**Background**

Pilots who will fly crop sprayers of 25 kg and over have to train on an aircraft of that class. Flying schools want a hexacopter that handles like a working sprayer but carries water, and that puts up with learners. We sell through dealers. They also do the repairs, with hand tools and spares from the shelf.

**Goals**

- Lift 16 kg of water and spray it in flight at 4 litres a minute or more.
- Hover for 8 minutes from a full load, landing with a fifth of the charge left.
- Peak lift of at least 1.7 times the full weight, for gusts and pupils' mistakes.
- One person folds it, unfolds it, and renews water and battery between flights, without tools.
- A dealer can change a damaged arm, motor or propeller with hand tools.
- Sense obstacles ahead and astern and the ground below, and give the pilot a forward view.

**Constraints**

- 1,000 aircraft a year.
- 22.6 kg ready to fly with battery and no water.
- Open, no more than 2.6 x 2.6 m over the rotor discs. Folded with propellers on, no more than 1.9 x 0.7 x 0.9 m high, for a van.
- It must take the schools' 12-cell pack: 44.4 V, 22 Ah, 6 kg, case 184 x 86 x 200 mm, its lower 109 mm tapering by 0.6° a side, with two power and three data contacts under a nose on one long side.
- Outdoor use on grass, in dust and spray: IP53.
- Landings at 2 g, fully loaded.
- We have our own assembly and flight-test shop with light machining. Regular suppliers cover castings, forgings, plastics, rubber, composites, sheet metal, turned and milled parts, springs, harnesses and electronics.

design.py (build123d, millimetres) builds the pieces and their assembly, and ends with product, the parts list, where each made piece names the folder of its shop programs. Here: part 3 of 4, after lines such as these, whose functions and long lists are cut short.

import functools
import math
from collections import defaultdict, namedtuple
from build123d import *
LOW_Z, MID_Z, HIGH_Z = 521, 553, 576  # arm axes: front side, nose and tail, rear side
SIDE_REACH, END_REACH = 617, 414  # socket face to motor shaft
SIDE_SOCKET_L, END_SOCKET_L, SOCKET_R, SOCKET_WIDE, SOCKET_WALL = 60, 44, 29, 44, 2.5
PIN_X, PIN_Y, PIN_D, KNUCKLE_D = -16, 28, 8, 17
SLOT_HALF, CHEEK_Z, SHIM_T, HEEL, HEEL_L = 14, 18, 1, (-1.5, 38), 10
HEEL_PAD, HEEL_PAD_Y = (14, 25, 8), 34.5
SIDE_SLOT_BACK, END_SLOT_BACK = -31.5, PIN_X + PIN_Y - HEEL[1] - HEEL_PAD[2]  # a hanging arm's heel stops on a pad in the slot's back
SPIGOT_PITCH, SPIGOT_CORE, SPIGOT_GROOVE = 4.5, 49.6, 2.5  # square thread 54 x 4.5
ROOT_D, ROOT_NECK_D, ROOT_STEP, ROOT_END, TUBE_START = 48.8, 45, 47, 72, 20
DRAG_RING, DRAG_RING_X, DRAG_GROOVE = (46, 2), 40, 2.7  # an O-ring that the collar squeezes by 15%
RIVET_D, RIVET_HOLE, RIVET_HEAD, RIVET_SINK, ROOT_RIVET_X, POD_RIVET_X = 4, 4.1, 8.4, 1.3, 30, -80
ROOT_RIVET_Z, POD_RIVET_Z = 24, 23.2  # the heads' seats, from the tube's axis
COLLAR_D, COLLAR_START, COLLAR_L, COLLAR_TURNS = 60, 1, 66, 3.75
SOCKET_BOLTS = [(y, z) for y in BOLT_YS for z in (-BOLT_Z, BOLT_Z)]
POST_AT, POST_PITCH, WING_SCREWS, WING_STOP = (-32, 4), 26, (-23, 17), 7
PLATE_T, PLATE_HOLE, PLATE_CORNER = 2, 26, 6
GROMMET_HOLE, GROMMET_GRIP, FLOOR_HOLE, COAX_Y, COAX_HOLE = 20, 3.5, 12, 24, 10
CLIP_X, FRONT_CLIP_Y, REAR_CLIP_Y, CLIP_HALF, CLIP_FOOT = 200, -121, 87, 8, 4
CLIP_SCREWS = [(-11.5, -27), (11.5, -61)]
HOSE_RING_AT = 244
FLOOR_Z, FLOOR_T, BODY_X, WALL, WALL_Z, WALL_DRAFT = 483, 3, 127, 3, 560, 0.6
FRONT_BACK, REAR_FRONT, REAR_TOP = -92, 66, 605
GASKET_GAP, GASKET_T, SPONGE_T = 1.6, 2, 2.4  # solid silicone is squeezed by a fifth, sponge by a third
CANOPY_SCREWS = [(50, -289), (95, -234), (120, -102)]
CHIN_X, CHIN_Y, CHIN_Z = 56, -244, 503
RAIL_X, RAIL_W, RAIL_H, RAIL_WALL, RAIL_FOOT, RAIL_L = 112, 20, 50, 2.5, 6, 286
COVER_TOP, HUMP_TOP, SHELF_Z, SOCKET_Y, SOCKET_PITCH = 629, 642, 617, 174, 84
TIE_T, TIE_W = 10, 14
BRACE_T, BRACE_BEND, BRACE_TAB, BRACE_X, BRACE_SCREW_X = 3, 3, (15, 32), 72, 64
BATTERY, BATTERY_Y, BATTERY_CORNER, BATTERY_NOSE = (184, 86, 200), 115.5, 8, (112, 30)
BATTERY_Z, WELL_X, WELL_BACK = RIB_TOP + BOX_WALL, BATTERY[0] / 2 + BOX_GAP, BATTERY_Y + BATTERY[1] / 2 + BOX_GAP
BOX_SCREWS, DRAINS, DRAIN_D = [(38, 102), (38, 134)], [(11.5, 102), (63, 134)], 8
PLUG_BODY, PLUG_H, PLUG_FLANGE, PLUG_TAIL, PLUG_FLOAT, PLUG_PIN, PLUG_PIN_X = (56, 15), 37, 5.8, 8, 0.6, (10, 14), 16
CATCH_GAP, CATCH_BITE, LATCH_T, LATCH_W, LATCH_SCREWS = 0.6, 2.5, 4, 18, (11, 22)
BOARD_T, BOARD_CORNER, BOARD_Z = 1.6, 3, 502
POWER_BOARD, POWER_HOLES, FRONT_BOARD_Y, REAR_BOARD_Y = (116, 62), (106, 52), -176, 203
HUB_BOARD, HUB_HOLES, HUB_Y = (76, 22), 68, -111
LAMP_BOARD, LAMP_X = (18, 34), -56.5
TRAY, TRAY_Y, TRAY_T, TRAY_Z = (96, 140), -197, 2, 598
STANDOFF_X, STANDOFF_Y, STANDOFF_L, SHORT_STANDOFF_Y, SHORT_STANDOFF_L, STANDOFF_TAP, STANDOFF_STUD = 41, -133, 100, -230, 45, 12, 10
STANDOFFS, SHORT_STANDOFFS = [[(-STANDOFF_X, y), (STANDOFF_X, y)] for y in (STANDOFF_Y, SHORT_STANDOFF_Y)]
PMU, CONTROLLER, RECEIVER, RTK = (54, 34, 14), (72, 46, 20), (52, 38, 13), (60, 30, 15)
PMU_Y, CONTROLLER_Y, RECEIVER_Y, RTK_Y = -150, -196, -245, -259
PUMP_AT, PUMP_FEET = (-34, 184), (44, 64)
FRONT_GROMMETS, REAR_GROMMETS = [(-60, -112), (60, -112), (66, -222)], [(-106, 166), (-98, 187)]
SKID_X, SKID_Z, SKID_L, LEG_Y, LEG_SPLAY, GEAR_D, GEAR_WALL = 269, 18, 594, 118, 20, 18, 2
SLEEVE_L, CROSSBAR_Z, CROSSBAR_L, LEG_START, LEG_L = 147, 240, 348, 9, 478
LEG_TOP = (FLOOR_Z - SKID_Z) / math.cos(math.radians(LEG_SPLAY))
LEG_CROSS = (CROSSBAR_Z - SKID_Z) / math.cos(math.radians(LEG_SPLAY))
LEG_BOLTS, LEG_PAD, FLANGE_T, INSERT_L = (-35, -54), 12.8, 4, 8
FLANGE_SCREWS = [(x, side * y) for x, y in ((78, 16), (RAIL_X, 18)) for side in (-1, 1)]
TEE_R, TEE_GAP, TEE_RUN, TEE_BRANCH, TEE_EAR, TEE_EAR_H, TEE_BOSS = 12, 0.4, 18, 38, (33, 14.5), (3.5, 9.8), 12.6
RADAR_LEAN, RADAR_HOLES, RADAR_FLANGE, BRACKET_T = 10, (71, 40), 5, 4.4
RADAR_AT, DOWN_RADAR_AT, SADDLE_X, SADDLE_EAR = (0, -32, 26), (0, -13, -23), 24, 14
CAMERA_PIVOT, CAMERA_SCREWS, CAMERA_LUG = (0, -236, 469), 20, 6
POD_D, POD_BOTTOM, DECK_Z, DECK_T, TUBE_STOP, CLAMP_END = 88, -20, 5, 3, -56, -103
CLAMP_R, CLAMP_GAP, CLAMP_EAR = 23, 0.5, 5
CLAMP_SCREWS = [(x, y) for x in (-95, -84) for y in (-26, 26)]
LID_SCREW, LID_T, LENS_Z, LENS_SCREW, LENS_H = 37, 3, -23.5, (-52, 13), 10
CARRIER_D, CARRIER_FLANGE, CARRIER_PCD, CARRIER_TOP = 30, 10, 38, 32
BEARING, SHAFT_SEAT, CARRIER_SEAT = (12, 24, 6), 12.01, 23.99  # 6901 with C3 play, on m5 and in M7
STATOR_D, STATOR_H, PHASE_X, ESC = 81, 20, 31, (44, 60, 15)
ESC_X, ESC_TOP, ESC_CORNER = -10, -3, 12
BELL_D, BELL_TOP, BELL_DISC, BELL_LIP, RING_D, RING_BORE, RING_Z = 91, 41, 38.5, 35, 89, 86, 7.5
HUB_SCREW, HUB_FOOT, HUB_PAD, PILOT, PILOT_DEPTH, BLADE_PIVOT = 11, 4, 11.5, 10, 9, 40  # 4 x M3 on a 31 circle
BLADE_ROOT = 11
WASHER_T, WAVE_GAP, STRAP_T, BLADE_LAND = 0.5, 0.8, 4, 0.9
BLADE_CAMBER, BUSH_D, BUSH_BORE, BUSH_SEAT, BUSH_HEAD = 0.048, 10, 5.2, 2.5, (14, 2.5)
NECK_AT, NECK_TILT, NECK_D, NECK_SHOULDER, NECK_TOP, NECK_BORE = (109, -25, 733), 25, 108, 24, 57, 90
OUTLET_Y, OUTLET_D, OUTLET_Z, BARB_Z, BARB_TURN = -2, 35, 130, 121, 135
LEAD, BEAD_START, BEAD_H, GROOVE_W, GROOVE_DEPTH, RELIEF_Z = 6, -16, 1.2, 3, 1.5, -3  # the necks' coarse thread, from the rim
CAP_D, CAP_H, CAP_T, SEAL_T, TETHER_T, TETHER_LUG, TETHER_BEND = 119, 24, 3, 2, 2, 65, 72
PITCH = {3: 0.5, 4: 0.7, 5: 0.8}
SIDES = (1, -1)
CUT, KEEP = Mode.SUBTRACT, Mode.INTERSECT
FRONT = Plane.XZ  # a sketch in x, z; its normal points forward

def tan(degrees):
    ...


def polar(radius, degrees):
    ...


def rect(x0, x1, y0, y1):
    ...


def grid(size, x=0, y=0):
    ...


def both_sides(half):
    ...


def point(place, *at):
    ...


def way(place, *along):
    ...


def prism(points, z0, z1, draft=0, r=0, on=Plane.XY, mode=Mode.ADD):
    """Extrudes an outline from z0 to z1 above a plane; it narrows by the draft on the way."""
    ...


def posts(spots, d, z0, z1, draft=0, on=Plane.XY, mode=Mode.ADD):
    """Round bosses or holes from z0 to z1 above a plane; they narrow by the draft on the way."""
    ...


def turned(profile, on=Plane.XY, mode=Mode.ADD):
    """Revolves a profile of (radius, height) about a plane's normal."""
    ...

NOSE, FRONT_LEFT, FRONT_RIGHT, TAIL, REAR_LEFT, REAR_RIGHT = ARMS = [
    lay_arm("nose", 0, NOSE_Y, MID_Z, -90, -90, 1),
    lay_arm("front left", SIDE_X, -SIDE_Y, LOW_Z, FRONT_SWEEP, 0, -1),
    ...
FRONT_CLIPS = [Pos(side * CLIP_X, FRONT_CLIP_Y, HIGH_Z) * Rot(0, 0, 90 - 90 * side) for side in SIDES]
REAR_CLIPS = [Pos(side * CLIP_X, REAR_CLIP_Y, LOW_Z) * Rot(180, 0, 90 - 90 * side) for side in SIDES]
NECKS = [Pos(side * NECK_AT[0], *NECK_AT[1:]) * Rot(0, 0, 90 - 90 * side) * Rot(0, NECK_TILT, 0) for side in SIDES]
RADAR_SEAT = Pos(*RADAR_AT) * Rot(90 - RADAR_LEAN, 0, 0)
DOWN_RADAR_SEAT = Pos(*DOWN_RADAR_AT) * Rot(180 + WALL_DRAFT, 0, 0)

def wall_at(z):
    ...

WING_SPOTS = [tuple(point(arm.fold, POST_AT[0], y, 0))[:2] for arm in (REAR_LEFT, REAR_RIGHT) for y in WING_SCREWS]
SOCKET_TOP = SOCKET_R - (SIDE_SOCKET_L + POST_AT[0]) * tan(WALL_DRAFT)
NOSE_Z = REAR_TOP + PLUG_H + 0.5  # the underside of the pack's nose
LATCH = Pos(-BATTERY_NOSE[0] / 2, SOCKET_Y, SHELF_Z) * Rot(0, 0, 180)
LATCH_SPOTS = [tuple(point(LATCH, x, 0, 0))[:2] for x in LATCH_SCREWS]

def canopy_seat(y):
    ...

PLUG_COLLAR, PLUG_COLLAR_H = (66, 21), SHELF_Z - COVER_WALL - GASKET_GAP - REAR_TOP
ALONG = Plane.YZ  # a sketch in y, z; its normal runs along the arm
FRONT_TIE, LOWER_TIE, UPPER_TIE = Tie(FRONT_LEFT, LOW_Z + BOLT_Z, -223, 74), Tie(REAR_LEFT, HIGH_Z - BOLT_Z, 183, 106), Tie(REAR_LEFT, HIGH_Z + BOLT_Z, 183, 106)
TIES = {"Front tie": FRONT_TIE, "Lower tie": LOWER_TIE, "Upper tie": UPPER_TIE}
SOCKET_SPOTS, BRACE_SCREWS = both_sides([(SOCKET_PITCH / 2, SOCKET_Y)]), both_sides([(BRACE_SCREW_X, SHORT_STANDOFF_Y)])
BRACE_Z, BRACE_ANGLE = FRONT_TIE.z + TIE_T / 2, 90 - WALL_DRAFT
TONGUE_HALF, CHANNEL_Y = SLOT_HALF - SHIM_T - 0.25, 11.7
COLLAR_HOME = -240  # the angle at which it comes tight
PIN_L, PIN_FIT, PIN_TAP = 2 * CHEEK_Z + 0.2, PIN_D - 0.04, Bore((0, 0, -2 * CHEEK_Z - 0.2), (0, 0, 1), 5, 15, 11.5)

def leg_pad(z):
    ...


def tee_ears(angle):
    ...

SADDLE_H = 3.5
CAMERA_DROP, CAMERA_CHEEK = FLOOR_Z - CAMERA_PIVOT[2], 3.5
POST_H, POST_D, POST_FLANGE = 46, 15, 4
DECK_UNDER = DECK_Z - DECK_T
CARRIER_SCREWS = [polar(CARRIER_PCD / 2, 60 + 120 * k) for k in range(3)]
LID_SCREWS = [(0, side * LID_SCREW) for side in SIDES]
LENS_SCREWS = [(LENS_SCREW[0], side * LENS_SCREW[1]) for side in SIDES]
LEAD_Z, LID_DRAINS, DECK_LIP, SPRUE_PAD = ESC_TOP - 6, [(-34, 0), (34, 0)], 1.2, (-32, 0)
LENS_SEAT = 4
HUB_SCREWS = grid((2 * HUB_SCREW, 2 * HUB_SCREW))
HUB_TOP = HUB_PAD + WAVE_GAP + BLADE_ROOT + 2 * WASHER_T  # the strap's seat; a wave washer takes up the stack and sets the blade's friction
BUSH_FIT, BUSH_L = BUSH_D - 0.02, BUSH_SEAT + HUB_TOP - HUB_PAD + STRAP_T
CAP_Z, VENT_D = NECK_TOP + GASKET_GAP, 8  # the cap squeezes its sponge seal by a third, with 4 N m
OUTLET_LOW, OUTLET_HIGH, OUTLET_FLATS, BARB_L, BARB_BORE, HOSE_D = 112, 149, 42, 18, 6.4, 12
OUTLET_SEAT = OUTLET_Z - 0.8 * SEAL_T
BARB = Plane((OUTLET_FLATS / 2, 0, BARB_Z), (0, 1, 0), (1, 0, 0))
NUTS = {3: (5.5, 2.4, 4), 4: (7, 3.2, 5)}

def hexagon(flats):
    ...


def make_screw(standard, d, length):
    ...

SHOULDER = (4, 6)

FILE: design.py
def make_stator():
    """36 wound teeth on a spoked hub; air passes between the coils."""
    z0, z1 = CARRIER_FLANGE, CARRIER_FLANGE + STATOR_H
    with BuildPart() as stator:
        with BuildSketch(Plane.XY.offset(z0)):
            Circle(STATOR_D / 2)
            Circle(CARRIER_D / 2, mode=CUT)
            with PolarLocations(CARRIER_PCD / 2 + 2, 6):
                Circle(4, mode=CUT)
        extrude(amount=STATOR_H)
        turned([(27, z0 - 1), (28.5, z0 - 2.5), (37, z0 - 2.5), (38.5, z0 - 1), (38.5, z1 + 1), (37, z1 + 2.5), (28.5, z1 + 2.5), (27, z1 + 1)])
        with BuildSketch():
            with PolarLocations(STATOR_D / 2 - 5, 36, 5):
                Rectangle(12, 1.5)
        extrude(amount=BELL_TOP, mode=CUT)
    return stator.part


def make_magnet_ring():
    with BuildPart() as magnets:
        with BuildSketch(Plane.XY.offset(CARRIER_FLANGE)):
            Circle(RING_BORE / 2 - 0.03)
            Circle(STATOR_D / 2 + 0.4, mode=CUT)
            with PolarLocations(STATOR_D / 2 + 0.4, 42):
                Rectangle(2.4, 1, mode=CUT)
        extrude(amount=STATOR_H)
    return magnets.part


JACK_L = 4


def make_module(size, ports=(), corner=3):
    """A cased electronic unit; ports are (side, y, pins) of the JST GH sockets in its ends, without pins an SMA jack."""
    with BuildPart() as module:
        prism(grid(size), 0, size[2], r=corner)
        chamfer(module.edges().group_by(Axis.Z)[-1], 0.8)
        for side, y, pins in ports:
            face = side * size[0] / 2
            if pins:
                prism(grid((1.25 * pins + 1.6, 4.6), y, size[2] / 2), face, face - side * 3.2, on=ALONG, mode=CUT)
            else:
                posts([(y, size[2] / 2)], 6.35, face, face + side * JACK_L, on=ALONG)
    return module.part


RADAR_LEAD = (4, 38, 12)


def make_radar():
    with BuildPart() as radar:
        prism(grid((80, 66)), 0, RADAR_FLANGE, r=6)
        posts(grid((58, 64)), 14, 0, RADAR_FLANGE)
        prism(grid((63, 68)), 1, 23, 2, 7)
        fillet(radar.edges().group_by(Axis.Z)[-1], 2)
        posts([(0, RADAR_LEAD[2])], 2 * RADAR_LEAD[0], -30, -RADAR_LEAD[1] - 4, on=FRONT)
        posts([*grid(RADAR_HOLES), *grid((62, 70))], 3.3, 0, RADAR_FLANGE, mode=CUT)
    return radar.part


CAMERA_LEAD = (36, -16, 8)


def make_camera():
    """Drawn about its pivot: the lens between two lamps."""
    z = 13
    with BuildPart() as camera:
        prism(grid((102, 34), 0, z), 16, 47, r=16, on=FRONT)
        fillet(camera.edges().group_by(Axis.Y)[0], 3)
        posts([(0, z)], 21, 46, 57, 8, FRONT)
        posts(both_sides([(34, z)]), 22, 47, 43, 45, FRONT, CUT)
        posts(both_sides([(34, z)]), 13, 43, 46, 35, FRONT)
        posts([(0, z)], 15, 57, 56, 20, FRONT, CUT)
        prism([(-17, -3), (0, -5.5), (20, -3.5), (20, -0.2), (0, 5.5), (-17, 9)], -CAMERA_LUG, CAMERA_LUG, on=ALONG)
        posts([(0, 0)], 11, -CAMERA_LUG, CAMERA_LUG, on=ALONG)
        posts([(0, 0)], 4.1, -CAMERA_LUG, CAMERA_LUG, on=ALONG, mode=CUT)
    return camera.part


def make_antenna():
    with BuildPart() as antenna:
        turned([(0, 0), (7.2, 0), (7.2, -6), (14, -6), (16, -4), (16, 4), (15, 5), (15, 14), (12, 16), (12, 58), (10.5, 60), (0, 60)])
    return antenna.part


PUMP_BARB, PUMP_LEAD = (62, 40, -26), (-46, 0, -26)


def make_pump():
    """Hangs by its feet, with the head toward +x."""
    x, y, z = PUMP_BARB
    with BuildPart() as pump:
        prism(grid((PUMP_FEET[0] + 14, 76)), 0, -3, r=6)
        prism(grid((56, 30)), -1, -10)
        posts([(0, z)], 48, 40, PUMP_LEAD[0], on=ALONG)
        prism(grid((50, 50), 0, z - 1), 36, 77, r=10, on=ALONG)
        posts([(x, z)], 10.5, 0, y, on=FRONT)
        prism([(x + u, z + v) for u, v in hexagon(19)], y - 12, y, on=FRONT)  # the union nut that clamps the hose
        posts([(x, z)], 6.5, 0, -y, on=FRONT)
        posts([(x, z)], 7, y, 20, on=FRONT, mode=CUT)
        posts([(x, z)], 4, -y, -20, on=FRONT, mode=CUT)
        posts(grid(PUMP_FEET), 3.4, 0, -3, mode=CUT)
    return pump.part


def make_drip_valve():
    """Sits on the pump's outlet and holds the tank's head back until the pump runs"""
    with BuildPart() as valve:
        turned([(3.25, -10), (6, -10), (6, 0), (8, 2), (8, 16), (4, 18), (4, 26), (2, 26), (2, 0), (3.25, 0)])
    return valve.part


def make_spray_nozzle():
    """Pushed onto the drip valve: its jet strikes a ramp and leaves along +Y as a flat fan, down and aft of the skids"""
    with BuildPart() as nozzle:
        turned([(4, 18), (7, 18), (7, 29), (5.5, 31), (5.5, 42), (0, 42), (0, 34), (1.6, 34), (1.6, 26), (4, 26)])
        prism([(-2, 33), (-2, 35), (7, 39), (7, 33)], -8, 8, on=ALONG, mode=CUT)
    return nozzle.part


STOP_FITTING_L = 46


def make_stop_fitting():
    """Stays on the outlet's stem, and shuts as the hose is pulled out"""
    with BuildPart() as fitting:
        turned([(HOSE_D / 2, 2), (10, 2), (10, 18), (8.5, 20), (8.5, 28), (10, 30), (10, STOP_FITTING_L), (3.5, STOP_FITTING_L), (3.5, BARB_L), (HOSE_D / 2, BARB_L)])
    return fitting.part


def make_strainer():
    """Stands in the outlet cap under the seal; the mesh over its windows is left out"""
    foot, top, r = OUTLET_LOW + 3, OUTLET_SEAT + 32, 12
    with BuildPart() as strainer:
        turned([(r - 1.5, foot), (r, foot), (r, OUTLET_SEAT - 2), (15.8, OUTLET_SEAT - 2), (15.8, OUTLET_SEAT), (r, OUTLET_SEAT), (r, top), (0, top),
                (0, top - 1.5), (r - 1.5, top - 1.5)])
        for on in (FRONT, ALONG):
            for z0, z1 in ((foot, OUTLET_SEAT - 3), (OUTLET_SEAT + 3, top - 3)):
                prism(rect(-6, 6, z0, z1), -r - 1, r + 1, on=on, mode=CUT)
    return strainer.part


def make_vent_valve():
    """A duckbill: it lets air in and no liquid out"""
    with BuildPart() as valve:
        turned([(1, 1), (2.05, 1), (2.12, -2), (1.6, -2.5), (0.8, -7), (0.3, -7), (1, -2)])
    return valve.part


KILL_LABEL, KILL_LABEL_T, KILL_LABEL_Y = (70, 36), 0.5, 215


def make_kill_switch_label():
    """Lies on the hump's flat top, just behind the pack"""
    with BuildPart() as label:
        prism(grid(KILL_LABEL), 0, KILL_LABEL_T, r=4)
    return label.part


PLUG_PINS, DATA_PINS = both_sides([(PLUG_PIN_X, 0)]), [(x, 0) for x in (-5, 0, 5)]


def make_battery_socket():
    """Floats on two shoulder screws, so that the box and not the pins takes the pack's side loads."""
    d, high = PLUG_PIN
    with BuildPart() as socket:
        prism(grid((SOCKET_PITCH + 12, 18)), 0, PLUG_FLANGE, r=4)
        prism(grid(PLUG_COLLAR), SPONGE_T + 1, PLUG_COLLAR_H, r=5)
        prism(grid(PLUG_BODY), -PLUG_TAIL, PLUG_H, r=4)
        posts(PLUG_PINS, d, PLUG_H, PLUG_H + high - 3)
        posts(PLUG_PINS, d, PLUG_H + high - 3, PLUG_H + high, 25)
        posts(DATA_PINS, 2, PLUG_H, PLUG_H + 6)
        posts(both_sides([(SOCKET_PITCH / 2, 0)]), SHOULDER[0] + 2 * PLUG_FLOAT, 0, PLUG_FLANGE, mode=CUT)
    return socket.part


def make_battery():
    """The case tapers like its box below the rim; the nose holds two power contacts and three for the pack's CAN."""
    nose, y, high, rim = NOSE_Z - BATTERY_Z, SOCKET_Y - BATTERY_Y, BATTERY[2], REAR_TOP - BATTERY_Z
    contacts = Plane((0, y, nose))
    with BuildPart() as battery:
        prism(grid(BATTERY), rim, high, r=BATTERY_CORNER)
        chamfer(battery.edges().group_by(Axis.Z)[-1], 2)
        prism(grid(BATTERY), rim, 0, WALL_DRAFT, BATTERY_CORNER + 0.2)
        chamfer(battery.edges().group_by(Axis.Z)[0], 3)
        prism(grid([side + 1 for side in BATTERY]), high - 16, high - 13, r=BATTERY_CORNER + 0.5)  # the lid's seam
        for side in SIDES:
            prism(grid((50, 22), 0, rim + 38), side * BATTERY[0] / 2, side * (BATTERY[0] / 2 - 1), 30, 4, ALONG, CUT)
        prism(rect(-BATTERY_NOSE[0] / 2, BATTERY_NOSE[0] / 2, 0, y + 14), nose, nose + BATTERY_NOSE[1], r=4)
        posts(PLUG_PINS, PLUG_PIN[0], 0, PLUG_PIN[1] + 1, on=contacts, mode=CUT)
        posts(PLUG_PINS, PLUG_PIN[0] + 2, 0, 2, 35, contacts, CUT)
        posts(DATA_PINS, 2, 0, 7, on=contacts, mode=CUT)
        prism([(-62, high - 1), (-56, high + 14), (56, high + 14), (62, high - 1), (52, high - 1), (49, high + 8), (-49, high + 8), (-52, high - 1)], -10, 10, on=FRONT)
        prism(grid((96, 50)), high, high - 14, 15, 8, mode=CUT)
    return battery.part


# ======================================================================== Assembly

places, bodies = defaultdict(list), defaultdict(list, frame=[])
order, joins, joints, stops, drives, harnesses = [], [], [], [], [], []
UP, DOWN, FLIP, ONTO_X = Vector(0, 0, 1), Vector(0, 0, -1), Rot(180, 0, 0), ALONG.location


def fit(piece, spots, come=None, travel=30, body="frame", steps=order):
    """Places copies of a piece, as one step of assembly, and gives their names."""
    many = isinstance(spots, list)
    names = []
    for spot in spots if many else [spots]:
        places[piece].append(spot)
        names.append(f"{piece}-{len(places[piece])}")
    bodies[body] += names
    if steps is not None:
        steps.append({"put": names, **({"from": come, "travel": travel} if come else {})})
    return names if many else names[0]


def drive_in(piece, spots, body="frame", steps=order, clear=2):
    """Screws and nuts go on along their own axes."""
    return fit(piece, spots, way(spots[0], 0, 0, 1), SCREWS[piece][2] + clear if piece in SCREWS else 8, body, steps)


def aside(name, steps=order):
    steps.append({"group": name, "steps": []})
    return steps[-1]["steps"]


def bring(name, come, travel, steps=order):
    steps.append({"put": [f"@{name}"], "from": come, "travel": travel})


def frame_at(place):
    return "Front frame-1" if place.position.Y < 0 else "Rear frame-1"


def plate_seat(arm):
    """A backing plate's inner face; it leans with the wall."""
    wall = arm.fold * Pos(-arm.socket, 0, 0)
    lean = Location((0, 0, 0), way(wall.inverse(), *UP.cross(way(wall, 1, 0, 0))), WALL_DRAFT)
    return wall * Pos(-wall_at(wall.position.Z) - PLATE_T, 0, 0) * lean * ONTO_X


def bolt_heads(arm):
    return [Plane(point(plate_seat(arm), y, z, 0), z_dir=way(arm.fold, -1, 0, 0)).location for y, z in SOCKET_BOLTS]


def build_body():
    fit("Front frame", Location())
    for k, side in enumerate(SIDES, 1):
        steps, place = aside(f"rail {k}"), Pos(side * RAIL_X, 0, FLOOR_Z + FLOOR_T)
        rail = fit("Rail", place, steps=steps)
        for end in SIDES:
            mouth = place * Pos(0, end * RAIL_L / 2, (RAIL_FOOT + RAIL_H - RAIL_WALL) / 2) * Rot(90 * end, 0, 0)
            joins.append([fit("Rail liner", mouth, Vector(0, end, 0), 10, steps=steps), rail, "press"])
        bring(f"rail {k}", Vector(0, 1, 0), 60)
    fit("Rear frame", Location(), Vector(0, 1, 0), 90)
    through_ties = []
    for arm in ARMS:
        out, wall = way(arm.fold, 1, 0, 0), arm.fold * Pos(-arm.socket, 0, 0)
        socket = fit("Side socket" if arm.socket == SIDE_SOCKET_L else "End socket", arm.fold, out)
        fit("Arm grommet", wall * Pos(-GROMMET_GRIP, 0, 0) * ONTO_X, -out, 10)
        if arm in (FRONT_LEFT, FRONT_RIGHT):
            fit("Coax grommet", wall * Pos(-GROMMET_GRIP, COAX_Y, 0) * ONTO_X, -out, 10)
        if arm in (NOSE, TAIL):
            joins.append([fit("Heel pad", arm.fold * Pos(END_SLOT_BACK, HEEL_PAD_Y, 0) * ONTO_X, DOWN), socket, "glue"])
        fit("Backing plate", plate_seat(arm), -out, 10)
        tied = [head for head in bolt_heads(arm) if arm is not TAIL and head.position.Z > LOW_Z]
        if len(tied) < len(SOCKET_BOLTS):
            drive_in("Socket screw", [head for head in bolt_heads(arm) if head not in tied])
        if arm.reach == SIDE_REACH:
            through_ties.append([head * Pos(0, 0, TIE_W + TIE_T / 2 * tan(WALL_DRAFT)) for head in tied])
    for name, tie in TIES.items():
        fit(name, Pos(0, 0, tie.z - TIE_T / 2), UP, 70)
    for heads in through_ties:
        drive_in("Tie screw", heads)
    for clip in FRONT_CLIPS + REAR_CLIPS:
        holes = [clip * Pos(BODY_X - CLIP_X, y, z) * ONTO_X for y, z in CLIP_SCREWS]
        joins.extend([insert, frame_at(clip), "press"] for insert in drive_in("Insert M3", holes))  # knurled and heat-set
        fit("Arm clip", clip, way(clip, 1, 0, 0))  # its jaws spring 5 mm apart, at 65 MPa, as a folded arm snaps in; drawn rigid
        drive_in("Screw M3x8", [hole * Pos(0, 0, CLIP_FOOT) for hole in holes])


def bolt_tee(halves, place, angle, branch):
    """Two shells, bolted through the run, pegged and clamped on the branch."""
    seats = (place, place * Rot(0, 180, 0))
    pair = [fit(half, seat, way(seat, 0, 0, 1)) for half, seat in zip(halves, seats)]
    for seat, turn in zip(seats, (angle, 180 - angle)):
        drive_in("Long tapping screw", [seat * Pos(*tee_ears(turn)[0], TEE_EAR_H[0])], clear=20)
    drive_in("Screw M3x30", [place * Pos(0, 0, TEE_BOSS)])
    drive_in("Lock nut M3", [place * Pos(0, 0, -TEE_BOSS) * FLIP])
    joins.extend([half, branch, "clamp"] for half in pair)


def build_gear():
    legs = {}
    for side in SIDES:
        for end in SIDES:
            foot = Rot(0, 0, 90 - 90 * side) * Pos(SKID_X, side * end * LEG_Y, SKID_Z) * Rot(0, -LEG_SPLAY, 0)
            top = foot * Pos(0, 0, LEG_TOP)
            for x, y in FLANGE_SCREWS:
                hole = Pos(side * x, end * LEG_Y + y, FLOOR_Z)
                if x != RAIL_X:
                    joins.append([*drive_in("Insert M4", [hole * FLIP]), frame_at(hole), "press"])  # knurled and heat-set
            fit("Leg socket", top, DOWN)
            drive_in("Screw M4x12", [Pos(side * x, end * LEG_Y + y, FLOOR_Z - FLANGE_T) * FLIP for x, y in FLANGE_SCREWS])
            legs[side, end] = foot, fit("Leg", foot * Pos(0, 0, LEG_START), way(foot, 0, 0, -1), 70)
            drive_in("Screw M3x30", [top * Pos(0, -leg_pad(z), z) * Rot(90, 0, 0) for z in LEG_BOLTS])
            drive_in("Lock nut M3", [top * Pos(0, leg_pad(z), z) * Rot(-90, 0, 0) for z in LEG_BOLTS])
    for end in SIDES:
        bar = fit("Crossbar", Pos(0, end * LEG_Y, CROSSBAR_Z) * ONTO_X, steps=None)
        first = len(order)
        for side in SIDES:
            foot, leg = legs[side, end]
            tee = foot * Plane((0, 0, LEG_CROSS), (0, 0, 1), (0, -1, 0)).location
            bolt_tee(("Crossbar tee A", "Crossbar tee B"), tee, 90 - LEG_SPLAY, bar)
        order.insert(first + 1, {"put": [bar], "from": [0, 1, 0], "travel": 30})
    for side in SIDES:
        axis = Rot(0, 0, 90 - 90 * side) * Pos(SKID_X, 0, SKID_Z) * Rot(0, -LEG_SPLAY, 0)
        skid = fit("Skid", axis * Rot(90, 0, 0), steps=None)
        first = len(order)
        for end in SIDES:
            foot, leg = legs[side, end]
            bolt_tee(("Skid tee", "Skid tee"), foot * ONTO_X, 90, leg)
        order.insert(first + 1, {"put": [skid], "from": way(axis, -1, 0, 0), "travel": 30})
        for end in SIDES:
            sleeve = axis * Rot(90 * end, 0, 0) * Pos(0, 0, SKID_L / 2 - SLEEVE_L)
            joins.append([fit("Skid sleeve", sleeve, way(sleeve, 0, 0, 1), SLEEVE_L + 5), skid, "glue"])


def build_sensors():
    for end, bar, seats in ((-1, "Crossbar-2", (RADAR_SEAT, DOWN_RADAR_SEAT)), (1, "Crossbar-1", (RADAR_SEAT,))):
        place = Pos(0, end * LEG_Y, CROSSBAR_Z) * Rot(0, 0, 90 + 90 * end)
        joins.append([fit("Radar bracket", place, way(place, 0, -1, 0), 40), bar, "clamp"])
        for side in SIDES:
            cap = place * Pos(side * SADDLE_X, 0, 0) * Rot(-90, 0, 0)
            joins.append([fit("Saddle cap", cap, way(cap, 0, 0, 1)), bar, "clamp"])
            drive_in("Long tapping screw", [cap * Pos(0, ear * SADDLE_EAR, SADDLE_H) for ear in SIDES], clear=30)
        for seat in seats:
            fit("Radar", place * seat, way(place * seat, 0, 0, 1))
            drive_in("Screw M3x10", [place * seat * Pos(x, y, RADAR_FLANGE) for x, y in grid(RADAR_HOLES)])
    under = Pos(*CAMERA_PIVOT[:2], FLOOR_Z)
    fit("Camera bracket", under, DOWN)
    drive_in("Tapping screw", [under * Pos(side * CAMERA_SCREWS, 0, -3) * FLIP for side in SIDES])
    fit("Camera", Pos(*CAMERA_PIVOT), DOWN, 40, "camera")
    drive_in("Screw M4x25", [Pos(*CAMERA_PIVOT) * ONTO_X * Pos(0, 0, CAMERA_LUG + CAMERA_CHEEK)])
    drive_in("Lock nut M4", [Pos(*CAMERA_PIVOT) * ONTO_X * FLIP * Pos(0, 0, CAMERA_LUG + CAMERA_CHEEK)])
    joints.append({"name": "camera tilt", "type": "hinge", "on": "frame", "moves": "camera", "at": CAMERA_PIVOT, "axis": [1, 0, 0],
                   "range": [0, 45], "holds_by": ["Camera bracket-1", "Camera-1"]})
    stops.append({"joint": "camera tilt", "at": 45, "between": ["Camera-1", "Front frame-1"]})
    for arm, side in zip((FRONT_LEFT, FRONT_RIGHT), SIDES):
        top = arm.fold * Pos(*POST_AT, side * SOCKET_TOP) * Rot(90 - 90 * side, 0, 0)
        post = top * Rot(0, WALL_DRAFT, 0)
        name = fit("Antenna post", post, UP)
        drive_in("Screw M3x8", [top * Pos(0, ear * POST_PITCH / 2, POST_FLANGE) for ear in SIDES])
        joins.append([fit("Antenna", post * Pos(0, 0, POST_H), UP), name, "glue"])


MODULE_Z = TRAY_Z + TRAY_T
MODULES = {"Power module": (PMU, Pos(0, PMU_Y, MODULE_Z), {"5 V": (-1, 0, 6)}),
           "Flight controller": (CONTROLLER, Pos(0, CONTROLLER_Y, MODULE_Z),
                                 {"front": (1, 0, 5), "rear": (1, 13, 5), "pack": (1, -13, 4), "5 V": (-1, 13, 6), "CAN": (-1, 0, 4), "radio": (-1, -13, 3)}),
           "Receiver": (RECEIVER, Pos(0, RECEIVER_Y, MODULE_Z), {"radio": (-1, 5, 3), "12 V": (-1, -9, 2), "video": (1, 0, 4)}),
           "Positioning unit": (RTK, Pos(0, RTK_Y, CHIN_Z + WALL), {"CAN": (1, 7, 4), "aerial 1": (1, -6, 0), "aerial 2": (-1, -6, 0)})}


def build_electrics():
    fit("Floor grommet", [Pos(x, y, FLOOR_Z) for x, y in FRONT_GROMMETS + REAR_GROMMETS], DOWN, 10)
    for y, turn in ((FRONT_BOARD_Y, 0), (REAR_BOARD_Y, 180)):
        board = fit("Power board", Pos(0, y, BOARD_Z) * Rot(0, 0, turn), steps=None)
        under_ties = [[0, 0, 15], [0, BATTERY_Y - y, 0]] if y > 0 else []  # the rear one goes in by the battery's well
        order.append({"put": [board], "path": [*under_ties, [0, 0, 130]]})
        drive_in("Tapping screw", [Pos(*spot, BOARD_Z + BOARD_T) for spot in grid(POWER_HOLES, 0, y)])
    fit("Battery socket", Pos(0, SOCKET_Y, REAR_TOP), UP, 20)
    fit("Shoulder screw", [Pos(x, y, REAR_TOP) for x, y in SOCKET_SPOTS], UP, 15)
    fit("Hub board", Pos(0, HUB_Y, BOARD_Z), UP, 70)
    drive_in("Tapping screw", [Pos(side * HUB_HOLES / 2, HUB_Y, BOARD_Z + BOARD_T) for side in SIDES])
    joins.append([fit("Positioning unit", MODULES["Positioning unit"][1], UP, 40), "Front frame-1", "glue"])  # double-sided tape
    fit("Nose brace", Pos(0, 0, BRACE_Z), UP, 70)
    drive_in("Brace screw", [head * Pos(0, 0, BRACE_T) for head in bolt_heads(NOSE) if head.position.Z > MID_Z])
    drive_in("Screw M4x12", [Pos(x, y, BRACE_Z + BRACE_T) for x, y in BRACE_SCREWS])
    fit("Pump", Pos(*PUMP_AT, FLOOR_Z), DOWN)
    drive_in("Tapping screw", [Pos(*spot, FLOOR_Z - 3) * FLIP for spot in grid(PUMP_FEET, *PUMP_AT)])
    delivery = Pos(*PUMP_AT, FLOOR_Z) * Pos(*PUMP_BARB) * Rot(-90, 0, 0)
    valve, nozzle = [fit(piece, delivery, Vector(0, 1, 0), 12) for piece in ("Drip valve", "Spray nozzle")]
    joins.extend([[valve, "Pump-1", "press"], [nozzle, valve, "press"]])  # push-in collets


def build_pod(arm, steps):
    pod, link, rotor = arm.pod, f"{arm.name} arm", f"{arm.name} rotor"
    base = fit("Pod base", pod, body=link, steps=steps)
    carrier = fit("Stator carrier", pod, UP, 10, link, steps)
    drive_in("Screw M3x8", [pod * Pos(x, y, DECK_UNDER) * FLIP for x, y in CARRIER_SCREWS], link, steps)
    inners = []
    for z, come in ((DECK_UNDER, DOWN), (CARRIER_TOP - BEARING[2], UP)):
        outer = fit("Bearing outer ring", pod * Pos(0, 0, z), body=link, steps=None)
        inners.append(fit("Bearing inner ring", pod * Pos(0, 0, z), body=rotor, steps=None))
        steps.append({"put": [outer, inners[-1]], "from": come, "travel": 35})
        joins.append([outer, carrier, "press"])
        if come is DOWN:
            fit("Bearing spacer", pod * Pos(0, 0, z + BEARING[2]), UP, 30, rotor, steps)
    stator = fit("Stator", pod, UP, 30, link, steps)
    bench = aside(rotor, steps)
    bell = fit("Bell", pod, body=rotor, steps=bench)
    shaft = fit("Motor shaft", pod, UP, 45, rotor, bench)
    flux = fit("Flux ring", pod, DOWN, 40, rotor, bench)
    magnets = fit("Magnet ring", pod, DOWN, 40, rotor, bench)
    bring(rotor, UP, 45, steps)
    clip = fit("Circlip", pod * Pos(0, 0, DECK_UNDER - 1.05), DOWN, 30, rotor, steps)
    esc = fit("Speed controller", pod * Pos(ESC_X, 0, ESC_TOP) * FLIP, DOWN, 30, link, steps)
    fit("Lamp board", pod * Pos(LAMP_X, 0, LENS_Z) * FLIP, DOWN, 10, link, steps)
    fit("Lens", pod * Pos(0, 0, LENS_Z), DOWN, 10, link, steps)
    drive_in("Screw M3x10", [pod * Pos(x, y, LENS_Z - LENS_SEAT) * FLIP for x, y in LENS_SCREWS], link, steps)
    joins.extend([[stator, carrier, "glue"], [shaft, bell, "press"], [flux, bell, "glue"], [magnets, flux, "glue"], [clip, shaft, "snap"],
                  [esc, base, "glue"], *[[inner, shaft, "press"] for inner in inners]])  # the controller's bond conducts its heat
    joints.append({"name": rotor, "type": "hinge", "on": link, "moves": rotor, "at": pod.position, "axis": [0, 0, arm.spin]})
    drives.append({"joint": rotor, "by": [stator, magnets], "rated": 2.4, "peak": 5, "speed": 4200 * 6})
    return base


def fold_angle(arm):
    """How far an arm swings until its tube lies in its clip; the nose and tail arms hang straight down."""
    if arm.reach == END_REACH:
        return 90
    clip = (REAR_CLIPS if arm.pod.position.Y < 0 else FRONT_CLIPS)[arm.pod.position.X < 0]
    x, y, z = point(arm.fold.inverse(), *clip.position) - (PIN_X, PIN_Y, 0)
    return round(math.degrees(math.atan2(y, x) + math.asin(PIN_Y / math.hypot(x, y))), 1)


def folded_blades(arm):
    return {f"{arm.name} blade 1": -90 * arm.spin, f"{arm.name} blade 2": 90 * arm.spin}


def stowing():
    """Collars and blades first, then the upper arms, and the lower pair last."""
    ready = {f"{arm.name} lock": 360 * COLLAR_TURNS for arm in ARMS}
    for arm in (FRONT_LEFT, FRONT_RIGHT, REAR_LEFT, REAR_RIGHT):
        ready |= folded_blades(arm)
    return [ready, *[{f"{arm.name} fold": fold_angle(arm) for arm in arms}
                     for arms in ((NOSE, TAIL, REAR_LEFT, REAR_RIGHT), (FRONT_LEFT, FRONT_RIGHT))]]

def build_arm(arm):
    link, lock, out = f"{arm.name} arm", f"{arm.name} lock", way(arm.fold, 1, 0, 0)
    steps = aside(link)
    tube = fit("Side arm tube" if arm.reach == SIDE_REACH else "End arm tube", arm.fold * ONTO_X, body=link, steps=steps)
    root = fit("Arm root", arm.fold, -out, ROOT_END + 5, link, steps)
    for side in (arm.fold, arm.fold * FLIP):
        fit("Root rivet", side * Pos(ROOT_RIVET_X, 0, ROOT_RIVET_Z), way(side, 0, 0, 1), 15, link, steps)
    fit("Drag ring", arm.fold * Pos(DRAG_RING_X, 0, 0) * ONTO_X, out, arm.reach, link, steps)
    hinge = arm.fold * Pos(PIN_X, PIN_Y, 0) * Rot(180 * (way(arm.fold, 0, 0, 1).Z < -0.5), 0, 0)
    for side in (hinge, hinge * FLIP):  # the shims are self-adhesive
        joins.append([fit("Hinge shim", side * Pos(0, 0, TONGUE_HALF), way(side, 0, 0, 1), 15, link, steps), root, "glue"])
    bring(link, out, 55)
    fit("Hinge pin", hinge * Pos(0, 0, CHEEK_Z), way(hinge, 0, 0, 1), 55)
    drive_in("Pin screw", [hinge * Pos(0, 0, CHEEK_Z - PIN_L) * FLIP])
    collar = fit("Lock collar", arm.fold * ONTO_X * Rot(0, 0, COLLAR_HOME), body=lock, steps=None)
    order.append({"put": [collar], "path": [out * COLLAR_TURNS * SPIGOT_PITCH, out * arm.reach], "lead": SPIGOT_PITCH, "at": arm.fold.position})
    if arm in (FRONT_LEFT, FRONT_RIGHT):
        joins.append([fit("Hose ring", arm.pod * Pos(HOSE_RING_AT - arm.reach, 0, 0) * ONTO_X, out, arm.reach - HOSE_RING_AT, link), tube, "glue"])
    base = build_pod(arm, aside(f"{arm.name} pod"))
    bring(f"{arm.name} pod", out, 55)
    clamp = fit("Pod clamp", arm.pod, UP, 45, link)
    drive_in("Screw M3x12", [arm.pod * Pos(x, y, CLAMP_EAR) for x, y in CLAMP_SCREWS], link)
    for side in (arm.pod, arm.pod * FLIP):
        fit("Pod rivet", side * Pos(POD_RIVET_X, 0, POD_RIVET_Z), way(side, 0, 0, 1), 15, link)
    joins.extend([[root, tube, "glue"], [base, tube, "clamp"], [clamp, tube, "clamp"]])
    socket = ("Side socket-" if arm.reach == SIDE_REACH else "End socket-") + tube[-1]
    after = {lock: 360 * COLLAR_TURNS}
    if arm in (FRONT_LEFT, FRONT_RIGHT):  # the upper arm and the blades fold first
        upper = arm.name.replace("front", "rear")
        after |= {f"{upper} lock": 360 * COLLAR_TURNS, f"{upper} fold": fold_angle(REAR_LEFT), **folded_blades(arm)}
    joints.append({"name": f"{arm.name} fold", "type": "hinge", "on": "frame", "moves": link, "at": hinge.position,
                   "axis": way(arm.fold, 0, 0, 1), "range": [0, fold_angle(arm)], "after": after, "holds_by": [collar, socket]})
    joints.append({"name": lock, "type": "screw", "on": link, "moves": lock, "at": arm.fold.position, "axis": out,
                   "pitch": SPIGOT_PITCH, "range": [0, 360 * COLLAR_TURNS], "comes_out": True})  # once off the socket's thread it slides freely
    stops.extend([{"joint": f"{arm.name} fold", "at": 0, "between": [root, socket]}, {"joint": lock, "at": 0, "between": [collar, root]}])
    fit("Nozzle lid" if arm in (FRONT_LEFT, FRONT_RIGHT) else "Pod lid", arm.pod * Pos(0, 0, POD_BOTTOM), DOWN, 20, link)
    drive_in("Button screw M3x8", [arm.pod * Pos(x, y, POD_BOTTOM - 1.5) * FLIP for x, y in LID_SCREWS], link)


def close_body():
    fit("Standoff", [Pos(x, y, TRAY_Z - STANDOFF_L) for x, y in STANDOFFS], UP, 110)
    drive_in("Screw M4x25", [Pos(x, y, FLOOR_Z) * FLIP for x, y in STANDOFFS], clear=80)
    fit("Short standoff", [Pos(x, y, TRAY_Z - SHORT_STANDOFF_L) for x, y in SHORT_STANDOFFS], UP)
    fit("Tray", Pos(0, TRAY_Y, TRAY_Z), UP)
    drive_in("Button screw M4x10", [Pos(x, y, MODULE_Z) for x, y in STANDOFFS + SHORT_STANDOFFS])
    for module in ("Power module", "Flight controller", "Receiver"):
        joins.append([fit(module, MODULES[module][1], UP), "Tray-1", "glue"])  # double-sided damping tape
    fit("Canopy gasket", Location(), UP, 90)
    fit("Canopy", Location(), UP, 130)
    drive_in("Long tapping screw", [Pos(x, y, canopy_seat(y)) for x, y in both_sides(CANOPY_SCREWS)])
    fit("Battery box", Location(), UP, 130)
    drive_in("Tapping screw", [Pos(x, y, FLOOR_Z) * FLIP for x, y in both_sides(BOX_SCREWS)], clear=70)
    fit("Socket gasket", Pos(0, SOCKET_Y, REAR_TOP + PLUG_COLLAR_H), UP, 50)
    fit("Cover gasket", Pos(0, 0, REAR_TOP), UP, 60)
    fit("Rear cover", Location(), UP, 60)
    drive_in("Button screw M3x8", [Pos(x, y, REAR_TOP + GASKET_GAP + 2.5) for x, y in WING_SPOTS])
    fit("Battery latch", LATCH, UP)
    drive_in("Screw M3x25", [Pos(x, y, SHELF_Z + LATCH_T) for x, y in LATCH_SPOTS])
    joins.append([fit("Kill switch label", Pos(0, KILL_LABEL_Y, HUMP_TOP), UP), "Rear cover-1", "glue"])


def build_propeller(arm):
    rotor, hub = f"{arm.name} rotor", arm.pod * Pos(0, 0, BELL_TOP) * Rot(0, 0, 90)
    fit("Hub", hub, UP, 10, rotor)
    drive_in("Screw M3x10", [hub * Pos(x, y, HUB_FOOT) for x, y in HUB_SCREWS], rotor)
    pivots = [hub * Rot(0, 0, turn) * Pos(BLADE_PIVOT, 0, HUB_PAD) for turn in (0, 180)]
    fit("Wave washer", pivots, UP, 10, rotor)
    washers = fit("Blade washer", [pivot * Pos(0, 0, WAVE_GAP) for pivot in pivots], UP, 10, rotor)
    for k, (pivot, washer) in enumerate(zip(pivots, washers), 1):
        name = f"{arm.name} blade {k}"
        blade = fit("Blade CCW" if arm.spin > 0 else "Blade CW", pivot * Pos(0, 0, WAVE_GAP + WASHER_T + BLADE_ROOT / 2), UP, 20, name)
        joints.append({"name": name, "type": "hinge", "on": rotor, "moves": name, "at": pivot.position, "axis": [0, 0, arm.spin],
                       "range": [-124, 120], "holds_by": [washer, blade]})
    fit("Blade washer", [pivot * Pos(0, 0, WAVE_GAP + WASHER_T + BLADE_ROOT) for pivot in pivots], UP, 10, rotor)
    fit("Strap", hub * Pos(0, 0, HUB_TOP), UP, 10, rotor)
    fit("Blade bush", [pivot * Pos(0, 0, -BUSH_SEAT) for pivot in pivots], UP, 20, rotor)
    drive_in("Blade bolt", [pivot * Pos(0, 0, BUSH_L + BUSH_HEAD[1] - BUSH_SEAT) for pivot in pivots], rotor)
    drive_in("Button screw M4x10", [hub * Pos(0, 0, HUB_TOP + STRAP_T)], rotor)


OUTLET = Pos(0, OUTLET_Y, 0) * Rot(0, 0, BARB_TURN)


def load_up():
    steps = aside("tank")
    fit("Tank", Location(), steps=steps)
    for k, neck in enumerate(NECKS, 1):
        up, name = way(neck, 0, 0, 1), f"filler cap {k}"
        fit("Neck ring", neck * Pos(0, 0, NECK_SHOULDER), up, 40, steps=steps)
        bench = aside(name, steps)
        cap = fit("Filler cap", neck * Pos(0, 0, CAP_Z), body=name, steps=bench)
        seal = fit("Cap seal", neck * Pos(0, 0, CAP_Z - SPONGE_T), -up, 30, name, bench)
        joins.append([seal, cap, "press"])
        bring(name, up, 30, steps)
        steps[-1].update(lead=LEAD, at=neck.position)
        fit("Tether", neck * Pos(0, 0, NECK_SHOULDER), way(neck, 1, 0, 0), 80, steps=steps)
        drive_in("Tapping screw", [neck * Pos(TETHER_LUG, 0, NECK_SHOULDER - TETHER_T) * FLIP], steps=steps)
        vent, bench = neck * Pos(0, 0, CAP_Z + CAP_T + TETHER_T), aside(f"vent {k}", steps)
        plug = fit("Vent plug", vent, body=name, steps=bench)
        joins.extend([[fit("Vent valve", vent, -up, 12, name, bench), plug, "press"], [plug, cap, "snap"]])
        bring(f"vent {k}", up, 15, steps)
        joints.append({"name": name, "type": "screw", "on": "frame", "moves": name, "at": point(neck, 0, 0, NECK_TOP), "axis": up,
                       "pitch": LEAD, "range": [0, 1440], "comes_out": True, "holds_by": [seal, "Tank-1"]})
    fit("Outlet seal", OUTLET * Pos(0, 0, OUTLET_SEAT), DOWN, 10, steps=steps)
    fit("Strainer", OUTLET, DOWN, 40, steps=steps)
    outlet = fit("Outlet cap", OUTLET, DOWN, 40, steps=steps)
    steps[-1].update(lead=LEAD, at=OUTLET.position)
    joins.append([fit("Stop fitting", OUTLET * BARB.location, way(OUTLET, 1, 0, 0), 20, steps=steps), outlet, "press"])  # a push-in collet
    bring("tank", UP, 600)
    joins.extend(["Tank-1", f"Rail-{k}", "rests"] for k in (1, 2))
    battery = fit("Battery", Pos(0, BATTERY_Y, BATTERY_Z), UP, 340)
    joins.extend([[battery, "Battery box-1", "rests"], [battery, "Battery latch-1", "snap"], ["Tank-1", "Battery box-1", "snap"]])


# ======================================================================== Parts list

# Machine screws that have no lock nut are set with thread locker.
SCREWS = {**{f"Screw M{d}x{length}": ("ISO4762", d, length) for d, lengths in ((3, (8, 10, 12, 25, 30)), (4, (12, 25))) for length in lengths},
          "Socket screw": ("ISO7380", 5, 16), "Tie screw": ("ISO4762", 5, 30), "Pin screw": ("ISO7380", 5, 10), "Blade bolt": ("ISO7380", 5, 30),
          "Brace screw": ("ISO7380", 5, 20), "Button screw M3x8": ("ISO7380", 3, 8), "Button screw M4x10": ("ISO7380", 4, 10),
          "Tapping screw": ("TAPPING", 2.9, 9.5), "Long tapping screw": ("TAPPING", 2.9, 13)}
NYLON, CASTING, ANODISED = ("PA6-GF30", "black plastic"), ("aluminium A380", "black paint"), ("aluminium 6061-T6", "black anodised")
SHELL, CAP, SHEET = ("ASA", "white plastic"), ("PP", "black plastic"), ("aluminium 5052-H32", "aluminium")
CARBON = {"material": "carbon fibre", "finish": "#2b2b2d plastic"}


def made(kind, *names, **more):
    return {name: {"folder": name.lower().replace(" ", "_"), "material": kind[0], "finish": kind[1], **more} for name in names}


def unit(sold_as, grams, finish="black plastic", **more):
    return {"bought": sold_as, "grams": grams, "finish": finish, **more}


def thread(male, d, pitch, start, end):
    return {"male": male, "d": d, "pitch": pitch, "from": start, "to": end}


def parts_list():
    return {
        **made(NYLON, "Front frame", "Rear frame", "Arm clip", "Leg socket", "Skid tee", "Crossbar tee A", "Crossbar tee B",
               "Radar bracket", "Saddle cap", "Camera bracket", "Antenna post", "Pod lid", "Nozzle lid", "Hose ring", "Battery box", "Battery latch"),
        **made(("PA66-CF30", "#3a3a3c plastic"), "Blade CCW", "Blade CW"),  # a grade that bears 140 MPa damp
        **made(NYLON, "Arm root", "Lock collar"),
        **made(CASTING, "Side socket", "End socket", "Pod base", "Pod clamp", "Bell"),
        **made(ANODISED, "Rail", "Leg", "Skid", "Crossbar", "Hub", "Strap", "Stator carrier", "Upper tie"),
        **made(("aluminium 7075-T6", "black anodised"), "Front tie", "Lower tie"),
        **made(SHELL, "Canopy", "Rear cover"),
        **made(SHEET, "Tray", "Backing plate", "Nose brace"),
        **made(("aluminium 6061-T6", "aluminium"), "Bearing spacer"),
        **made(CAP, "Neck ring", "Vent plug", "Filler cap", "Outlet cap", "Rail liner"),
        **made(("HDPE", "#ececec plastic"), "Tank"),
        **made(("silicone", "#1d2733 rubber"), "Canopy gasket", "Outlet seal"),
        **made(("rubber EPDM", "black rubber"), "Tether", "Heel pad"),
        **made(("foam", "black rubber"), "Skid sleeve", "Cover gasket", "Socket gasket", "Cap seal"),  # closed-cell EPDM sponge
        **made(("PC", "#35c41c plastic"), "Lens"),
        **made(("PET", "black plastic"), "Hinge shim", "Blade washer"),
        **made(("stainless steel 303", "stainless steel"), "Hinge pin", "Motor shaft", "Blade bush"),
        **made(("mild steel S235", "black paint"), "Flux ring"),
        **made(("FR4", "green plastic"), "Power board", "Hub board", "Lamp board"),
        "Side arm tube": unit("woven carbon tube 40 x 37 x 541, cross-drilled", 150, **CARBON),
        "End arm tube": unit("woven carbon tube 40 x 37 x 338, cross-drilled", 95, **CARBON),
        "Stator": unit("frameless brushless outrunner motor 8120, 100 KV, 48 V 1000 W, 2500 W peak", 400, "copper"),
        "Magnet ring": unit("frameless brushless outrunner motor 8120, 100 KV, 48 V 1000 W, 2500 W peak", 74, "nickel"),
        "Bearing inner ring": unit("ball bearing 6901-2RS C3, 12 x 24 x 6", 4, "steel", material="bearing steel 100Cr6"),
        "Bearing outer ring": unit("ball bearing 6901-2RS C3, 12 x 24 x 6", 7, "steel", material="bearing steel 100Cr6"),
        "Circlip": unit("shaft circlip DIN 471 12 x 1, groove 11.5 x 1.1", 0.5, "blackened steel", material="spring steel", flexible=True),
        "Speed controller": unit("potted FOC speed controller for motor pods, 12S, 25 A without end, 80 A for 10 s", 75),
        "Battery": unit("hard-cased smart lithium battery pack 12S 44.4 V 22 Ah with protection, thermistor and a CAN fuel gauge", 6000),
        "Battery socket": unit("floating anti-spark battery socket, 180 A without end, 400 A for 10 s, two power and three data contacts", 110, "#1c3550 plastic"),
        "Flight controller": unit("flight controller with gyros and barometer, 5 V 3 W", 87),
        "Power module": unit("power module 12S to 5 V 2 A and 12 V 2 A, fused, with pack voltage sense", 41),
        "Receiver": unit("2.4 GHz radio and video receiver, 12 V 2 W", 30, "dark grey plastic"),
        "Positioning unit": unit("dual-antenna GNSS RTK unit with compass, 12 V 2 W", 45),
        "Antenna": unit("helical GNSS antenna with lead", 28),
        "Radar": unit("24 GHz radar module, CAN, 12 V 2 W", 85),
        "Camera": unit("pilot camera with two lamps, 12 V 2 W", 70),
        "Pump": unit("brushless diaphragm pump 5 L/min, 48 V 60 W", 390),
        "Drip valve": unit("push-in anti-drip check valve, opens at 0.7 bar", 8, material="PP"),
        "Spray nozzle": unit("push-in flood nozzle, 140 degree fan, 5 L/min at 1 bar", 4, material="acetal (POM)"),
        "Stop fitting": unit("push-in stop fitting for 12 mm tube, self-sealing", 18, material="PP"),
        "Strainer": unit("flanged tank outlet strainer, 50 mesh", 5, material="PP"),
        "Vent valve": unit("duckbill check valve 4 mm", 0.1, "black rubber", material="rubber FKM"),
        "Kill switch label": unit("self-adhesive polycarbonate label 70 x 36 x 0.5, printed: KILL SWITCH FIRST, FROM OUTSIDE THE ROTORS", 1.5,
                                  "#f2c200 plastic", material="PC"),
        "Standoff": unit("aluminium hexagon standoff M4 x 100", 11, "aluminium", material="aluminium 6061-T6",
                         threads=[thread(False, 4, PITCH[4], (0, 0, z), (0, 0, abs(z - STANDOFF_TAP))) for z in (0, STANDOFF_L)]),
        "Short standoff": unit("aluminium hexagon standoff M4 x 45, male-female", 5, "aluminium", material="aluminium 6061-T6",
                               threads=[thread(True, 4, PITCH[4], (0, 0, 0), (0, 0, -STANDOFF_STUD)),
                                        thread(False, 4, PITCH[4], (0, 0, SHORT_STANDOFF_L), (0, 0, SHORT_STANDOFF_L - STANDOFF_TAP))]),
        "Shoulder screw": unit("shoulder screw 4 x 6, M3, 12.9", 1.7, "blackened steel", material="alloy steel 12.9",
                               threads=[thread(True, 3, PITCH[3], (0, 0, -1.5), (0, 0, -7))]),
        "Root rivet": unit("blind rivet 4 x 10, countersunk, stainless, grip 5 to 6.5", 1.4, "stainless steel", material="stainless steel 304", set=True),
        "Pod rivet": unit("blind rivet 4 x 8, dome, stainless, grip 3 to 5", 1.3, "stainless steel", material="stainless steel 304", set=True),
        "Drag ring": {"bought": f"ORING {DRAG_RING[0]}x{DRAG_RING[1]}"},
        "Wave washer": {"bought": f"DIN137 M{BUSH_D}"},
        "Coax grommet": unit("slit rubber cable grommet for a 10 mm hole, 10 x 2.5, 3.5 mm panel", 0.8, "black rubber", material="rubber EPDM"),
        "Arm grommet": unit("slit rubber cable grommet for a 20 mm hole, 20 x 9, 3.5 mm panel", 2.5, "black rubber", material="rubber EPDM"),
        "Floor grommet": unit("slit rubber cable grommet for a 12 mm hole, 12 x 5, 3 mm panel", 1, "black rubber", material="rubber EPDM"),
        "Insert M3": {"bought": "INSERT M3x3"},
        "Insert M4": {"bought": f"INSERT M4x{INSERT_L}"},
        **{f"Lock nut M{d}": {"bought": f"ISO10511 M{d}x{PITCH[d]} A2"} for d in NUTS},
        **{name: {"bought": f"{standard} {'M' * (standard != 'TAPPING')}{d}x{length} A2"} for name, (standard, d, length) in SCREWS.items()}}


def copies(name, piece):
    return [place * piece for place in places[name]]


def module(name):
    return copies(name, make_module(MODULES[name][0], MODULES[name][2].values()))


def screws(name):
    return copies(name, make_screw(*SCREWS[name]))


# ======================================================================== Wiring
# VBAT  44.4 V, 104 A at hover with a full tank, 345 A for seconds: battery > socket > two power boards > six speed controllers (17 A, 57 A)
# VAUX  44.4 V behind a 5 A fuse on each power board: the power module in front, the pump behind
# +12V  1.1 A, power module > the hub board's JST XA inlet > a 0.5 A resettable fuse each: three radars, the positioning unit, and the receiver with the camera
# +5V   0.6 A, power module > flight controller, with the pack's voltage on the same plug
# Motors: sensorless FOC controller in each pod, throttle from the flight controller by way of the power boards; the pump likewise (AUX).
# Each speed controller feeds its own lamp. Radars and positioning unit report on one CAN bus, the camera to the receiver.
# The pack reports current, charge, cell voltages and heat on a second bus, for the low-battery warning and landing.
# The pilot's kill switch drops every throttle; pulling the pack cuts all. JST GH sockets are pinned to the Pixhawk connector standard.

# Free lengths from each end or hold to the next, run by run
CUT_LENGTHS = {
    "Phases": [30], "Lamp": [36], "Nose arm": [485, 140, 125], "Front left arm": [705, 125, 90], "Front right arm": [705, 125, 90],
    "Tail arm": [485, 100, 75], "Rear left arm": [705, 80, 67, 150], "Rear right arm": [705, 80, 67, 150],
    "Battery": [64, 178, 282, 130, 42, 39, 43, 40], "Battery data": [610], "Front throttles": [148], "Rear throttles": [590],
    "Module supply": [120], "Five volts": [65], "Twelve volts": [135], "Receiver supply": [105, 150], "Radio": [65],
    "Controller bus": [90, 100], "Positioning bus": [80, 145], "Antenna 1": [205, 50], "Antenna 2": [205, 50],
    "Radar 1": [187, 95, 120, 235], "Radar 2": [295, 95, 120, 220], "Radar 3": [172, 95, 120, 615], "Camera": [220],
    "Pump": [90, 70, 40], "Suction hose": [435]}
PAIR = (("GND", 1, "black"), ("VBAT", 2, "red"))
FUSED = (("GND", 1, "black"), ("VAUX", 2, "red"))


def can_bus(port=None):
    """Pins 1 to 4 of a CAN lead, fed from a port of the hub board; a unit with a supply of its own has none on pin 1."""
    return [(f"+12V_{port}", "red", 0.2 if port else 0), ("CANH", "yellow", 0.05), ("CANL", "green", 0.05), ("GND", "black", 0.2)]


def harness(name, after, ends, runs, holds=None, like=None, **conductors):
    """Each run is its cover, then its ends, holds and leading points in turn."""
    lengths, laid = iter(CUT_LENGTHS.get(like or name, ())), []
    for cover, *via, last in runs:
        via = [item for stop in via for item in ([stop, next(lengths, 0)] if isinstance(stop, str) else [stop])]
        laid.append({"via": [*via, last], **({"cover": cover} if cover else {})})
    harnesses.append({"name": name, "after": after, "ends": ends, "holds": holds or {}, "runs": laid, **conductors})


def socket_of(board, ref, **more):
    return {"board": board, "ref": ref, "keyed": "label and lead length", **more}


def lead_of(copy, place, at, out, by="lead", row=(0, 1, 0), **more):
    return {"on": copy, "by": by, "at": point(place, *at), "out": way(place, *out), "row": way(place, *row), **more}


def port_of(module, name, **more):
    size, place, ports = MODULES[module]
    side, y, pins = ports[name]
    return lead_of(f"{module}-1", place, (side * (size[0] / 2 + JACK_L * (not pins)), y, size[2] / 2), (side, 0, 0),
                   f"JST GH {pins}" if pins else "SMA", keyed="label and lead length", after=f"{module}-1", **more)


def wire_arm(k, arm):
    name, esc, front = arm.name.capitalize(), f"Speed controller-{k}", arm.pod.position.Y < 0
    inner, outer = ESC_X - ESC[0] / 2, ESC_X + ESC[0] / 2
    harness(f"{name} phases", esc,
            {"motor": lead_of(f"Stator-{k}", arm.pod, (PHASE_X + 0.5, 0, CARRIER_FLANGE - 2.5), (0, 0, -1), pitch=3.8),
             "esc": lead_of(esc, arm.pod, (outer, 0, LEAD_Z - 2), (1, 0, 0), "solder", pitch=4.5)},
            [[None, "motor", "esc"]], like="Phases",
            wires=[[net, f"motor.{pin}", f"esc.{pin}", "AWG14 silicone black", 22] for pin, net in enumerate("UVW", 1)])
    harness(f"{name} lamp", f"Lamp board-{k}",
            {"esc": lead_of(esc, arm.pod, (inner, 12, LEAD_Z), (-1, 0, 0), pitch=1.5), "lamp": {"board": f"Lamp board-{k}", "ref": "J1", "out": UP}},
            [["sleeve", "esc", point(arm.pod, -42, 4, -14), "lamp"]], like="Lamp",
            wires=[["+12V", "esc.1", "lamp.1", "AWG28 silicone red", 0.02], ["GND", "esc.2", "lamp.2", "AWG28 silicone black", 0.02]])
    board, outlet = f"Power board-{2 - front}", (0, 1, 2, 0, 2, 1)[k - 1]
    side = (0, 1, -1)[(k - 1) % 3]
    power, throttle = {(True, 0): ([(0, -228, 564), (0, -195, 564)], [(9, -232, 559), (8, -208, 552)]), (True, 1): ([(56, -186, 560)], [(66, -194, 535)]),
                       (False, 0): ([(0, 214, 566)], [(0, 226, 552)]),
                       (False, 1): ([(102, 160, 576)], [(102, 164, 570), (86, 190, 563), (60, 216, 548)])}[front, abs(side)]
    tied = {"bar": {"tie": "Lower tie-1", "at": (side * 68, LOWER_TIE.y + TIE_W / 2, LOWER_TIE.z + 10), "along": (-side, 1, 0)}} if side and not front else {}
    harness(f"{name} arm", f"Pod clamp-{k}",
            {"esc": lead_of(esc, arm.pod, (inner, -2, LEAD_Z + 1.5), (-1, 0, 0), pitch=3.5),
             "power": socket_of(board, f"J{2 + outlet}", fitted_in_place=True), "throttle": socket_of(board, f"J{6 + outlet}", fitted_in_place=True)},
            [["braid", "esc", point(arm.pod, TUBE_STOP - 10, 0, -7),
              *[point(arm.fold, (arm.reach - 90) * (1 - i / 9), *polar(11, 90 * i)) for i in range(1, 9)], point(arm.fold, 0, 0, 0), "wall"],
             [None, "wall", *[(side * x, y, z) for x, y, z in power], *tied, "power"],
             ["twisted", "wall", *[(side * x, y, z) for x, y, z in throttle], "throttle"]],
            {"wall": {"by": f"Arm grommet-{k}", "at": point(arm.fold, -arm.socket - 1.75, 0, 0), "along": way(arm.fold, -1, 0, 0)}, **tied},
            wires=[["GND", "esc.1", "power.1", "AWG12 silicone black", 17], ["VBAT", "esc.3", "power.2", "AWG12 silicone red", 17],
                   [f"PWM{outlet + 1}", "esc.2", "throttle.1", "AWG26 silicone white", 0.02], ["GND", "esc.4", "throttle.2", "AWG26 silicone black", 0.02]])


def rail_way(side, z):
    return [(side * RAIL_X, y, z) for y in (RAIL_L / 2 + 4, 0, -RAIL_L / 2 - 4)]


def jumper(name, start, end, via, nets, size="AWG28", holds=None):
    """Wires pin to pin, each as (net, colour, amps)."""
    harness(name, "Hub board-1", {"a": start, "b": end}, [["twisted", "a", *via, "b"]], holds,
            wires=[[net, f"a.{pin}", f"b.{pin}", f"{size} silicone {colour}", amps] for pin, (net, colour, amps) in enumerate(nets, 1) if amps])


def tied_to_standoff(k, z, along):
    x, y = STANDOFFS[k - 1]
    return {"post": {"tie": f"Standoff-{k}", "at": (x + math.copysign(5.6, x), y, z), "along": along, "after": f"Standoff-{k}"}}
